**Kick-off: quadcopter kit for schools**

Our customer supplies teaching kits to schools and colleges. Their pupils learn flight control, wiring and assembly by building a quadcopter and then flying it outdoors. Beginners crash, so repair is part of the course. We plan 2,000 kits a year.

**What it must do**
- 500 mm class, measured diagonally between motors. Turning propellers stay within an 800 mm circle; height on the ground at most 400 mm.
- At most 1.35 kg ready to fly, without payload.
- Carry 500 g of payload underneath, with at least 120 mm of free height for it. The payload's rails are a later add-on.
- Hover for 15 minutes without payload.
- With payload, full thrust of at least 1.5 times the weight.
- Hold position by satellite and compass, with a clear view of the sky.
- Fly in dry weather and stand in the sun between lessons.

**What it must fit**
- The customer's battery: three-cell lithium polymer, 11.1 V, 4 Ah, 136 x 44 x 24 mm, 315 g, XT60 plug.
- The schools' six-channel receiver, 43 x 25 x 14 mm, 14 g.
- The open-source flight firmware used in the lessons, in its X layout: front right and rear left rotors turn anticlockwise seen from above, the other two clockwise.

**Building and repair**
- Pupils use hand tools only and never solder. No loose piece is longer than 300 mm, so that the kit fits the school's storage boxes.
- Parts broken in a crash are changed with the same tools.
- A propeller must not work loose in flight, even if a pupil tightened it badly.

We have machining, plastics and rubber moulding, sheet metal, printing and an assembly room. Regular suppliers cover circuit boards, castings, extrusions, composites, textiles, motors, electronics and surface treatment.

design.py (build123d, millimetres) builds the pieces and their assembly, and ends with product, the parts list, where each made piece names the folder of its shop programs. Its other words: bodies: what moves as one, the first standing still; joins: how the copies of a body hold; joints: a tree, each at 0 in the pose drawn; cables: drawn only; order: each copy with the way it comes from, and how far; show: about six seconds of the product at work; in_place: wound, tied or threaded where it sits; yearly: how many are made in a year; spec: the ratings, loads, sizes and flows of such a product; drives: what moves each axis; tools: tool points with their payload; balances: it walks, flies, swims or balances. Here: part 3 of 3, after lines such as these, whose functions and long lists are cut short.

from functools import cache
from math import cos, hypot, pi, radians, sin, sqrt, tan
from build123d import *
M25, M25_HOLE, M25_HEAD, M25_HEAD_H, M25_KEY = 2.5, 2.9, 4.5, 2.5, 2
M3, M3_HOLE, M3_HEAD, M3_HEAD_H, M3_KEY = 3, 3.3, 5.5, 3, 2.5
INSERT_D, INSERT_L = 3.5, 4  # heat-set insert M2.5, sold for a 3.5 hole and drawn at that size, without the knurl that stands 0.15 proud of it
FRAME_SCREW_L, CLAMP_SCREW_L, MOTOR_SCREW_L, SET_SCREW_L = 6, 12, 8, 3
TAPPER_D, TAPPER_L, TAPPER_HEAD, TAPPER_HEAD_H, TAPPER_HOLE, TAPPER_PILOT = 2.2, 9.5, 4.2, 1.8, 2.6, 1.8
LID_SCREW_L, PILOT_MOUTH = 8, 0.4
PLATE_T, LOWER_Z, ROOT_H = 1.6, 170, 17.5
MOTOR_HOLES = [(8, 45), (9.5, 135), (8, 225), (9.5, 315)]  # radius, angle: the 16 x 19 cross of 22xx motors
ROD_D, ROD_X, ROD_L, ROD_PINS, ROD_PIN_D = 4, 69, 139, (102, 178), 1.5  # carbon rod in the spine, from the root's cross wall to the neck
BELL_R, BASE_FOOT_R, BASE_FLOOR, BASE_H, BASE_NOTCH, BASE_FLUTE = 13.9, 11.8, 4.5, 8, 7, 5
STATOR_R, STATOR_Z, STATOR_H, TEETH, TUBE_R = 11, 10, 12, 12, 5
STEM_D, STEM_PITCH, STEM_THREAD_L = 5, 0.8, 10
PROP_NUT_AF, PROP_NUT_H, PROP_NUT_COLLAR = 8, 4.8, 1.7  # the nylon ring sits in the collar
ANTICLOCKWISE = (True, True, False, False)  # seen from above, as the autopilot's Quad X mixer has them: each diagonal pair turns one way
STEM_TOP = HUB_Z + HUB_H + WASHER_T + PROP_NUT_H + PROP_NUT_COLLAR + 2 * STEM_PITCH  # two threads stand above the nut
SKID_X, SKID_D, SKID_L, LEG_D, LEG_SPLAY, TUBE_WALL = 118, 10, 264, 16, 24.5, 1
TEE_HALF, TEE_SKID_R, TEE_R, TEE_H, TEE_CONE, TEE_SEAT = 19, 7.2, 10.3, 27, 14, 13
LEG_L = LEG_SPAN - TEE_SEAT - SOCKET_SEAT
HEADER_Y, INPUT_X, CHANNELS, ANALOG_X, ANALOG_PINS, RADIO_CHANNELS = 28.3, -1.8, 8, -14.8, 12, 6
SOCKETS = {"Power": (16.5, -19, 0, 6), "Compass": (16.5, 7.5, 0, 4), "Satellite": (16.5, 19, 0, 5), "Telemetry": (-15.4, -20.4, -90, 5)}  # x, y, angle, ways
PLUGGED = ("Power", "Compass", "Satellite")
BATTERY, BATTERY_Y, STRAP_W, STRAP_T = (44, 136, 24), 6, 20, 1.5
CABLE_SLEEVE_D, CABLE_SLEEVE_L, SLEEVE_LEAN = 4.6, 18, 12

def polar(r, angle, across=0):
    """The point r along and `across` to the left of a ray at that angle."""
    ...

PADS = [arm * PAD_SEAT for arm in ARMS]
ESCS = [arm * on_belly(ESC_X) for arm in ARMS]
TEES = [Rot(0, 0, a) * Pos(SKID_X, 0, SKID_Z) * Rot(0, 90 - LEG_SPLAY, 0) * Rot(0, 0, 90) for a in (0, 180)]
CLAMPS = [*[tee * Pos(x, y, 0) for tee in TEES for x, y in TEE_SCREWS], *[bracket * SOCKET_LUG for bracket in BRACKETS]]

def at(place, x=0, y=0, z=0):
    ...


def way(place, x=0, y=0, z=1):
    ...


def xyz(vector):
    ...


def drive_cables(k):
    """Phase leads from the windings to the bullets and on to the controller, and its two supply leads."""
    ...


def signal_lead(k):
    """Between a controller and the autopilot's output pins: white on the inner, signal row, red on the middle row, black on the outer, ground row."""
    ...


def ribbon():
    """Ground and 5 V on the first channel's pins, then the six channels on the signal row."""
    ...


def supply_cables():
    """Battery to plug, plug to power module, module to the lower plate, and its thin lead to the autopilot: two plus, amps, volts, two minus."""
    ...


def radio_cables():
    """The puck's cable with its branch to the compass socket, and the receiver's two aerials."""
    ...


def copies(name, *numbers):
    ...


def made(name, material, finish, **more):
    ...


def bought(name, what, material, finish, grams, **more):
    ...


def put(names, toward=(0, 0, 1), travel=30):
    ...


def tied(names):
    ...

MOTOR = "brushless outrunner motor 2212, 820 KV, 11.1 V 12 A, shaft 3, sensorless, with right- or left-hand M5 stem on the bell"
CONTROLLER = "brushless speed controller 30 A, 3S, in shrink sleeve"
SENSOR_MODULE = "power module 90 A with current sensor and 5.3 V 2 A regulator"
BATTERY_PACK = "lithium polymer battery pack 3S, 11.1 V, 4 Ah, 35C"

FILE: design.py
RADIO_UNIT = "6-channel 2.4 GHz receiver, 5 V"
NYLON, BLACK, SILVER = "PA6-GF30", "#24262a plastic", "aluminium"
DOWNWARD = (0, 0, -1)
PROPELLERS = [*copies("Propeller CCW", 1, 2), *copies("Propeller CW", 1, 2)]
# The clockwise rotors have left-hand threads: on all four, the propeller's drag then acts to tighten the nut.
BELL_CAPS = [*copies("Motor bell cap", 1, 2), *copies("Left-hand motor bell cap", 1, 2)]
PROPELLER_NUTS = [*copies("Propeller nut", 1, 2), *copies("Left-hand propeller nut", 1, 2)]
STEM_THREAD = {"male": True, "d": STEM_D, "pitch": STEM_PITCH, "from": [0, 0, STEM_TOP], "to": [0, 0, STEM_TOP - STEM_THREAD_L]}
PROP_NUT_THREAD = {"male": False, "d": STEM_D, "pitch": STEM_PITCH, "from": [0, 0, 0], "to": [0, 0, PROP_NUT_H + PROP_NUT_COLLAR]}
FOUR = (1, 2, 3, 4)


def stator_parts(n):
    return [f"Motor base-{n}", f"Motor stator-{n}", f"Motor windings-{n}", *copies("Bearing outer ring", 2 * n - 1, 2 * n)]


def bell_parts(n):
    return [BELL_CAPS[n - 1], *[f"Motor {part}-{n}" for part in ("rotor ring", "magnets", "shaft", "shim", "clip")], *copies("Bearing inner ring", 2 * n - 1, 2 * n)]


def propeller_parts(n):
    return [f"Centring ring-{n}", PROPELLERS[n - 1], f"Hub washer-{n}", PROPELLER_NUTS[n - 1]]


def arm_inserts(n):
    """Those in its top, and those in its feet."""
    return copies("Insert", 2 * n - 1, 2 * n, 8 + n), copies("Insert", 11 + 2 * n, 12 + 2 * n)


def bracket_inserts(n):
    return copies("Insert", 19 + 2 * n, 20 + 2 * n)


def arm_steps(n):
    axis = way(PADS[n - 1])
    return [{"group": f"arm {n}", "steps": [
        # the arm is not put on its rod but moulded round it
        {"put": [f"Arm rod-{n}"]}, put(f"Arm-{n}"), put(arm_inserts(n)[0], travel=8), put(arm_inserts(n)[1], DOWNWARD, 8),
        put(stator_parts(n) + bell_parts(n), axis), put(copies("Motor screw with thread lock", *range(4 * n - 3, 4 * n + 1)), -axis, 12),
        put([f"Speed controller {part}-{n}" for part in ("sleeve", "board", "heat spreader", "capacitor")], way(ESCS[n - 1], z=-1)), tied(copies("Arm tie", 2 * n - 1, 2 * n))]},
        put(f"@arm {n}"), put(copies("Frame screw with thread lock", 11 + 2 * n, 12 + 2 * n), DOWNWARD, 10),
        put([f"Bullet connector {colour}-{n}" for colour in ("yellow", "black", "red")], DOWNWARD, 15)]


def gear_steps(n):
    out, along, leg = way(TEES[n - 1]), way(TEES[n - 1], 1, 0, 0), way(TEES[n - 1], 0, 1, 0)
    three, lug = range(3 * n - 2, 3 * n + 1), way(CLAMPS[5 + n])
    return [{"group": f"bracket {n}", "steps": [{"put": [f"Leg bracket-{n}"]}, put(bracket_inserts(n), travel=8)]}, put(f"@bracket {n}", DOWNWARD),
            put(copies("Frame screw with thread lock", 19 + 2 * n, 20 + 2 * n), travel=10),
            put(copies("Clamp screw", 7 + 2 * n, 8 + 2 * n), DOWNWARD, 15), put(copies("Lock nut", 7 + 2 * n, 8 + 2 * n), travel=8),
            {"group": f"skid {n}", "steps": [
                {"put": [f"Tee joint-{n}"]}, put(f"Skid tube-{n}", along, SKID_L / 2 + TEE_HALF + 5), put(f"Leg tube-{n}", leg),
                put(copies("Lock nut", *three), -out, 12), put(copies("Clamp screw", *three), out, 20),
                put(f"Foam sleeve-{2 * n - 1}", along, 120), put(f"Foam sleeve-{2 * n}", -along, 120), put(f"Skid cap-{2 * n - 1}", along, 15), put(f"Skid cap-{2 * n}", -along, 15)]},
            put(f"@skid {n}", -leg), put(f"Lock nut-{6 + n}", -lug, 12), put(f"Clamp screw-{6 + n}", lug, 20)]


def rotor_steps(n):
    """The propeller is balanced with its ring in it."""
    axis, (ring, propeller, washer, nut) = way(PADS[n - 1]), propeller_parts(n)
    return [{"group": f"propeller {n}", "steps": [{"put": [propeller]}, put(ring, -axis, 8)]}, *[put(name, axis) for name in (f"@propeller {n}", washer, nut)]]


product = {
    "name": "Educational quadcopter drone kit, 500 mm",
    "yearly": 2000,
    "pieces": {
        # the boards' paint is their solder mask
        **made("Lower plate", "FR4", "black paint"),
        **made("Upper plate", "FR4", "black paint"),
        **made("Arm", NYLON, "#2c3036 plastic"),
        **made("Leg bracket", NYLON, BLACK),
        **made("Tee joint", NYLON, BLACK),
        **made("Foam sleeve", "foam", "#1c1c1e foam", inside="#b3202c foam"),
        **made("Skid cap", "rubber EPDM", "black rubber"),
        **made("Propeller CW", NYLON, "#33363b plastic"),
        **made("Propeller CCW", NYLON, "#33363b plastic"),
        **made("Centring ring", NYLON, BLACK),
        **made("Hub washer", "aluminium 6061-T6", SILVER),
        **made("Mount base", "phenolic laminate", BLACK),
        **made("Mount tray", "phenolic laminate", BLACK),
        **made("Damper", "silicone", "#22b4e0 rubber"),
        **made("Autopilot base", "ASA", BLACK),
        **made("Autopilot lid", "ASA", BLACK),
        **made("Autopilot board", "FR4", "#3a2466 paint"),
        **made("Puck base", "ASA", BLACK),
        **made("Puck lid", "ASA", BLACK),
        **made("Puck board", "FR4", "green paint"),
        **made("Mast foot", "aluminium 6061-T6", SILVER),
        **made("Mast rod", "aluminium 6061-T6", "black anodised aluminium"),
        **made("Mast seat", "aluminium 6061-T6", SILVER),
        **made("Mount tape", "foam", "black foam"),
        **made("Autopilot tape", "foam", "black foam"),
        **made("Receiver tape", "foam", "black foam"),
        **made("Puck tape", "foam", "black foam"),
        **made("Barometer foam", "foam", "dark grey foam"),
        **made("Battery pad", "foam", "black foam"),
        **bought("Arm rod", f"pultruded carbon fibre rod {ROD_D} x {ROD_L}", "carbon fibre", BLACK, 2.7),
        **bought("Leg tube", f"woven carbon fibre tube {LEG_D} x {LEG_D - 2 * TUBE_WALL}, {LEG_L:.0f} long", "carbon fibre", "#2a2726 plastic", 11.5),
        **bought("Skid tube", f"woven carbon fibre tube {SKID_D} x {SKID_D - 2 * TUBE_WALL}, {SKID_L} long", "carbon fibre", "#2a2726 plastic", 11.6),
        **bought("Motor base", MOTOR, "aluminium", SILVER, 6.8,
                 threads=[{"male": False, "d": M3, "pitch": 0.5, "from": [*polar(r, a), 0], "to": [*polar(r, a), BASE_FLOOR]} for r, a in MOTOR_HOLES]),
        **bought("Motor stator", MOTOR, "silicon steel", "dark grey paint", 15),
        **bought("Motor windings", MOTOR, "copper", "copper", 7),
        **bought("Bearing outer ring", MOTOR, "bearing steel", "steel", 0.6),
        **bought("Bearing inner ring", MOTOR, "bearing steel", "steel", 0.2),
        **bought("Motor bell cap", MOTOR, "aluminium", SILVER, 6.3, threads=[STEM_THREAD]),
        **bought("Left-hand motor bell cap", MOTOR, "aluminium", SILVER, 6.3, threads=[STEM_THREAD | {"left": True}]),
        **bought("Motor rotor ring", MOTOR, "steel", "#232022 paint", 8.5),
        **bought("Motor magnets", MOTOR, "neodymium", "nickel", 8),
        **bought("Motor shaft", MOTOR, "hardened steel", "steel", 2),
        **bought("Motor shim", MOTOR, "brass", "brass", 0.03),
        **bought("Motor clip", MOTOR, "spring steel", "blackened steel", 0.1),
        **bought("Propeller nut", "lock nut M5 with nylon ring, 8 across flats", "steel", "zinc steel", 1.5, threads=[PROP_NUT_THREAD]),
        **bought("Left-hand propeller nut", "left-hand lock nut M5 with nylon ring, 8 across flats", "steel", "zinc steel", 1.5, threads=[PROP_NUT_THREAD | {"left": True}]),
        **bought("Speed controller sleeve", CONTROLLER, "PVC", "#e8c45c plastic", 1.6),
        **bought("Speed controller board", CONTROLLER, "FR4", "green paint", 7),
        **bought("Speed controller heat spreader", CONTROLLER, "aluminium", SILVER, 1.7),
        **bought("Speed controller capacitor", CONTROLLER, "aluminium", "black plastic", 0.7),
        # each mated pair of bullets is one piece
        **bought("Bullet connector yellow", "3.5 mm bullet connector pair in shrink sleeve, 40 A", "brass", "#e8c45c plastic", 1.6),
        **bought("Bullet connector black", "3.5 mm bullet connector pair in shrink sleeve, 40 A", "brass", "black plastic", 1.6),
        **bought("Bullet connector red", "3.5 mm bullet connector pair in shrink sleeve, 40 A", "brass", "#d8524c plastic", 1.6),
        **bought("Power module sleeve", SENSOR_MODULE, "PVC", "clear", 1),
        **bought("Power module board", SENSOR_MODULE, "FR4", "#55595e paint", 5),
        **bought("Supply plug", "XT60 plug, male, 60 A", "PA6", "#e8b93c plastic", 3.5),
        **bought("Battery plug", "XT60 plug, female, 60 A", "PA6", "#e8b93c plastic", 3.5),
        **bought("Battery", BATTERY_PACK, "lithium polymer", "#202226 plastic", 315),
        **bought("Balance plug", BATTERY_PACK, "PA6", "white plastic", 0.4),
        **bought("Battery strap", f"hook-and-loop strap {STRAP_W} x 200", "webbing", "black fabric", 4, flexible=True),
        **bought("Receiver case", RADIO_UNIT, "ABS", BLACK, 5),
        **bought("Receiver board", RADIO_UNIT, "FR4", "green paint", 9),
        **bought("Patch aerial", "ceramic patch aerial 25 x 25 x 4, 1575 MHz", "ceramic", "#c9b08a plastic", 9.5),
        **bought("Channel header", f"pin header 3 x {CHANNELS}, 2.54 mm", "PBT", "black plastic", 1.4),
        **bought("Analog header", f"pin header 3 x {ANALOG_PINS}, 2.54 mm", "PBT", "black plastic", 2.1),
        **{k: v for name in SOCKETS for k, v in bought(f"{name} socket", f"1.25 mm wire-to-board socket, {SOCKETS[name][-1]} ways", "PA6", "white plastic", 0.2).items()},
        **{k: v for name in PLUGGED for k, v in bought(f"{name} plug", f"1.25 mm crimp plug, {SOCKETS[name][-1]} ways", "PA6", "white plastic", 0.1).items()},
        **bought("Servo plug", "keyed servo plug, J type, 3 ways, 2.54 mm", "PBT", "black plastic", 0.4),
        **bought("Ribbon plug", f"keyed crimp plug 3 x {RADIO_CHANNELS}, 2.54 mm", "PBT", "black plastic", 1.8),
        **bought("Cable sleeve", f"shrink sleeve 6 / 3, {CABLE_SLEEVE_L} long", "PVC", "black plastic", 0.1),
        **bought("Arm tie", "cable tie 2.5 x 100, nylon, 80 N", "PA6", "black plastic", 0.3, flexible=True),
        **bought("Module tie", "cable tie 2.5 x 100, nylon, 80 N", "PA6", "black plastic", 0.3, flexible=True),
        **bought("Mast tie", "cable tie 2.5 x 100, nylon, 80 N", "PA6", "black plastic", 0.2, flexible=True),
        "Insert": {"bought": f"INSERT M{M25}x{INSERT_L}"},
        "Frame screw with thread lock": {"bought": f"ISO4762 M{M25}x{FRAME_SCREW_L}", "finish": "zinc steel"},
        "Clamp screw": {"bought": f"ISO4762 M{M25}x{CLAMP_SCREW_L}", "finish": "zinc steel"},
        "Motor screw with thread lock": {"bought": f"ISO4762 M{M3}x{MOTOR_SCREW_L}"},
        "Lock nut": {"bought": f"ISO10511 M{M25}"},
        "Set screw with thread lock": {"bought": f"ISO4026 M{M3}x{SET_SCREW_L}"},
        "Case screw": {"bought": f"TAPPING {TAPPER_D}x{TAPPER_L}"},
        "Lid screw": {"bought": f"TAPPING {TAPPER_D}x{LID_SCREW_L}"},
    },
    "bodies": {"frame": ["Lower plate-1"], **{f"rotor {n}": bell_parts(n) + propeller_parts(n) for n in FOUR}},
    "joins": [
        *[[f"Arm-{n}", f"Arm rod-{n}", "overmould"] for n in FOUR],
        # the inserts are heat-set: their knurls melt into the holes
        *[[name, f"Arm-{n}", "press"] for n in FOUR for names in arm_inserts(n) for name in names],
        *[[name, f"Leg bracket-{n}", "press"] for n in (1, 2) for name in bracket_inserts(n)],
        *[[f"Leg bracket-{n}", f"Leg tube-{n}", "clamp"] for n in (1, 2)],
        *[[f"Tee joint-{n}", f"{tube_name}-{n}", "clamp"] for n in (1, 2) for tube_name in ("Leg tube", "Skid tube")],
        *[[f"{name}-{n}", f"Skid tube-{(n + 1) // 2}", "press"] for n in FOUR for name in ("Foam sleeve", "Skid cap")],
        *[[f"Centring ring-{n}", PROPELLERS[n - 1], "press"] for n in FOUR],
        *[[f"Arm tie-{n}", f"{name}-{(n + 1) // 2}", "tie"] for n in range(1, 9) for name in ("Arm", "Speed controller sleeve")],
        *[["Module tie-1", name, "tie"] for name in ("Lower plate-1", "Power module sleeve-1")],
        *[["Battery strap-1", name, "tie"] for name in ("Lower plate-1", "Battery-1")],  # closed by hook and loop
        ["Mast tie-1", "Mast rod-1", "tie"],
        # pads and tapes are self-adhesive
        *[[name, "Lower plate-1", "glue"] for name in copies("Battery pad", *FOUR)],
        ["Barometer foam-1", "Autopilot lid-1", "glue"],
        *[[tape, name, "glue"] for tape, pair in (("Mount tape-1", ("Upper plate-1", "Mount base-1")), ("Autopilot tape-1", ("Mount tray-1", "Autopilot base-1")),
                                                   ("Receiver tape-1", ("Upper plate-1", "Receiver case-1")), ("Puck tape-1", ("Mast seat-1", "Puck base-1"))) for name in pair],
        *[[f"Damper-{n}", name, "snap"] for n in FOUR for name in ("Mount base-1", "Mount tray-1")],  # its soft caps are pulled through the holes
        # the pins' tails through the board are left undrawn
        *[[name, "Autopilot board-1", "solder"] for name in (*copies("Channel header", 1, 2), "Analog header-1", *[f"{name} socket-1" for name in SOCKETS])],
        # plugs hold by their sprung contacts and pull off by hand
        ["Supply plug-1", "Battery plug-1", "press"],
        *[[f"{name} plug-1", f"{name} socket-1", "press"] for name in PLUGGED],
        *[[f"Servo plug-{n}", "Channel header-2", "press"] for n in FOUR],
        ["Ribbon plug-1", "Channel header-1", "press"],
        ["Ribbon plug-2", "Receiver board-1", "press"],
        ["Patch aerial-1", "Puck board-1", "solder"],  # stuck on by its adhesive back; only its feed pin, undrawn, is soldered
    ],
    "joints": [{"name": f"rotor {n}", "type": "hinge", "on": "frame", "moves": f"rotor {n}", "at": xyz(at(PADS[n - 1], z=STATOR_Z)),
                "axis": xyz(way(PADS[n - 1], z=1 if ANTICLOCKWISE[n - 1] else -1))} for n in FOUR],
    # 820 rpm/V is 0.0116 N m/A: 10 A lasting, 12 A at most; 7,000 rpm under the propeller's load
    "drives": [{"joint": f"rotor {n}", "by": [f"Motor stator-{n}", f"Motor magnets-{n}"], "rated": 0.12, "peak": 0.14, "speed": 42000} for n in FOUR],
    # A camera or other payload is an add-on: its rails hang from the lower plate's spare holes, on both sides of the pack.
    "tools": [{"on": "Lower plate-1", "at": [0, 0, LOWER_Z], "payload_kg": 0.5}],
    "balances": True,
    # Rails
    #   11.1 V: battery (4 Ah, 35C, 140 A) - XT60 (60 A) - 14 AWG leads (55 A) - power module - copper of the lower plate - four 30 A controllers; 13 A in hover, 48 A at full throttle.
    #   5.3 V, 2 A: power module - thin lead - autopilot, and from there to the receiver (ribbon) and the puck (black cable).
    #   The controllers' own 5 V ends on the output header's middle row, which is not tied to the autopilot's rail.
    # Motors 1 to 4: each has its controller, three phase leads with bullet connectors, and a signal lead from outputs 1 to 4. The controller senses the rotor from the idle phase.
    # Sensors: gyroscope, accelerometer and barometer on the autopilot's serial bus; satellite receiver and compass in the puck; volts and amps in the power module.
    #   Level shifters stand between the 5 V controller and every 3.3 V chip. The board has the APM 2's pins, and runs its ArduCopter as Quad X; the telemetry socket takes a ground station's radio.
    # Protection: a 0.5 A resettable fuse on each of the autopilot's two supplies. The flight pack has no fuse or protection board: the controllers cut off
    #   at low voltage, the autopilot lands on the power module's reading, and the charger watches each cell through the balance plug.
    # There is no brake, encoder or stop button: the transmitter disarms the motors, and the XT60 plug cuts everything.
    "cables": [*[c for k in range(4) for c in drive_cables(k) + signal_lead(k)], *ribbon(), *supply_cables(), *radio_cables()],
    "order": [
        {"put": ["Lower plate-1"]},
        put("Mast foot-1"), put(copies("Frame screw with thread lock", 25, 26), DOWNWARD, 10),
        put(["Power module sleeve-1", "Power module board-1"]), tied(["Module tie-1"]), put("Supply plug-1", DOWNWARD),
        *[step for n in FOUR for step in arm_steps(n)],
        *gear_steps(1), *gear_steps(2),
        put(copies("Battery pad", *FOUR), DOWNWARD, 10),
        put("Upper plate-1"), put(copies("Frame screw with thread lock", *range(1, 13)), travel=10),
        put("Mount tape-1", travel=10),
        {"group": "mount", "steps": [{"put": ["Mount base-1"]}, put(copies("Damper", *FOUR), travel=10), put("Mount tray-1", travel=10), put("Autopilot tape-1", travel=10)]}, put("@mount"),
        {"group": "autopilot", "steps": [
            {"put": ["Autopilot board-1"]}, put([*copies("Channel header", 1, 2), "Analog header-1", *[f"{name} socket-1" for name in SOCKETS]], travel=10),
            put("Autopilot base-1", DOWNWARD, 10), {"group": "lid", "steps": [{"put": ["Autopilot lid-1"]}, put("Barometer foam-1", DOWNWARD, 10)]},
            put("@lid", travel=15), put(copies("Lid screw", *FOUR), travel=15)]}, put("@autopilot"),
        put("Receiver tape-1", travel=10), put(["Receiver case-1", "Receiver board-1"]),
        put("Mast rod-1"), put("Set screw with thread lock-1", (1, 0, 0), 8), put("Mast seat-1"), put("Set screw with thread lock-2", (1, 0, 0), 8), put("Puck tape-1", travel=10),
        {"group": "puck", "steps": [{"put": ["Puck board-1"]}, put("Patch aerial-1", travel=10), put("Puck base-1", DOWNWARD, 10), put("Puck lid-1", travel=15),
                                    put(copies("Case screw", 1, 2), DOWNWARD, 15)]}, put("@puck"), {"put": ["Cable sleeve-1"], "in_place": "threaded"}, tied(["Mast tie-1"]),
        *[put(f"Servo plug-{n}", travel=15) for n in FOUR], put([f"{name} plug-1" for name in PLUGGED], travel=10), put("Ribbon plug-1", travel=15), put("Ribbon plug-2", (0, -1, 0), 9),
        put(["Battery-1", "Balance plug-1"], DOWNWARD), tied(["Battery strap-1"]),
        *[step for n in FOUR for step in rotor_steps(n)],
        put("Battery plug-1", (1, 0, 0), 12),
    ],
    "show": [{"move": {f"rotor {n}": turns[ANTICLOCKWISE[n - 1]] * 360 for n in FOUR}, "seconds": seconds, "steady": True}
             for turns, seconds in (((1, 1), 1.5), ((7, 7), 2), ((15, 12), 1.5), ((17, 14), 1))],
    "spec": {"grams": 1200, "volts": 11.1, "watts": 145, "run_hours": 0.25, "rpm": 7000, "use": "outdoor"},
}
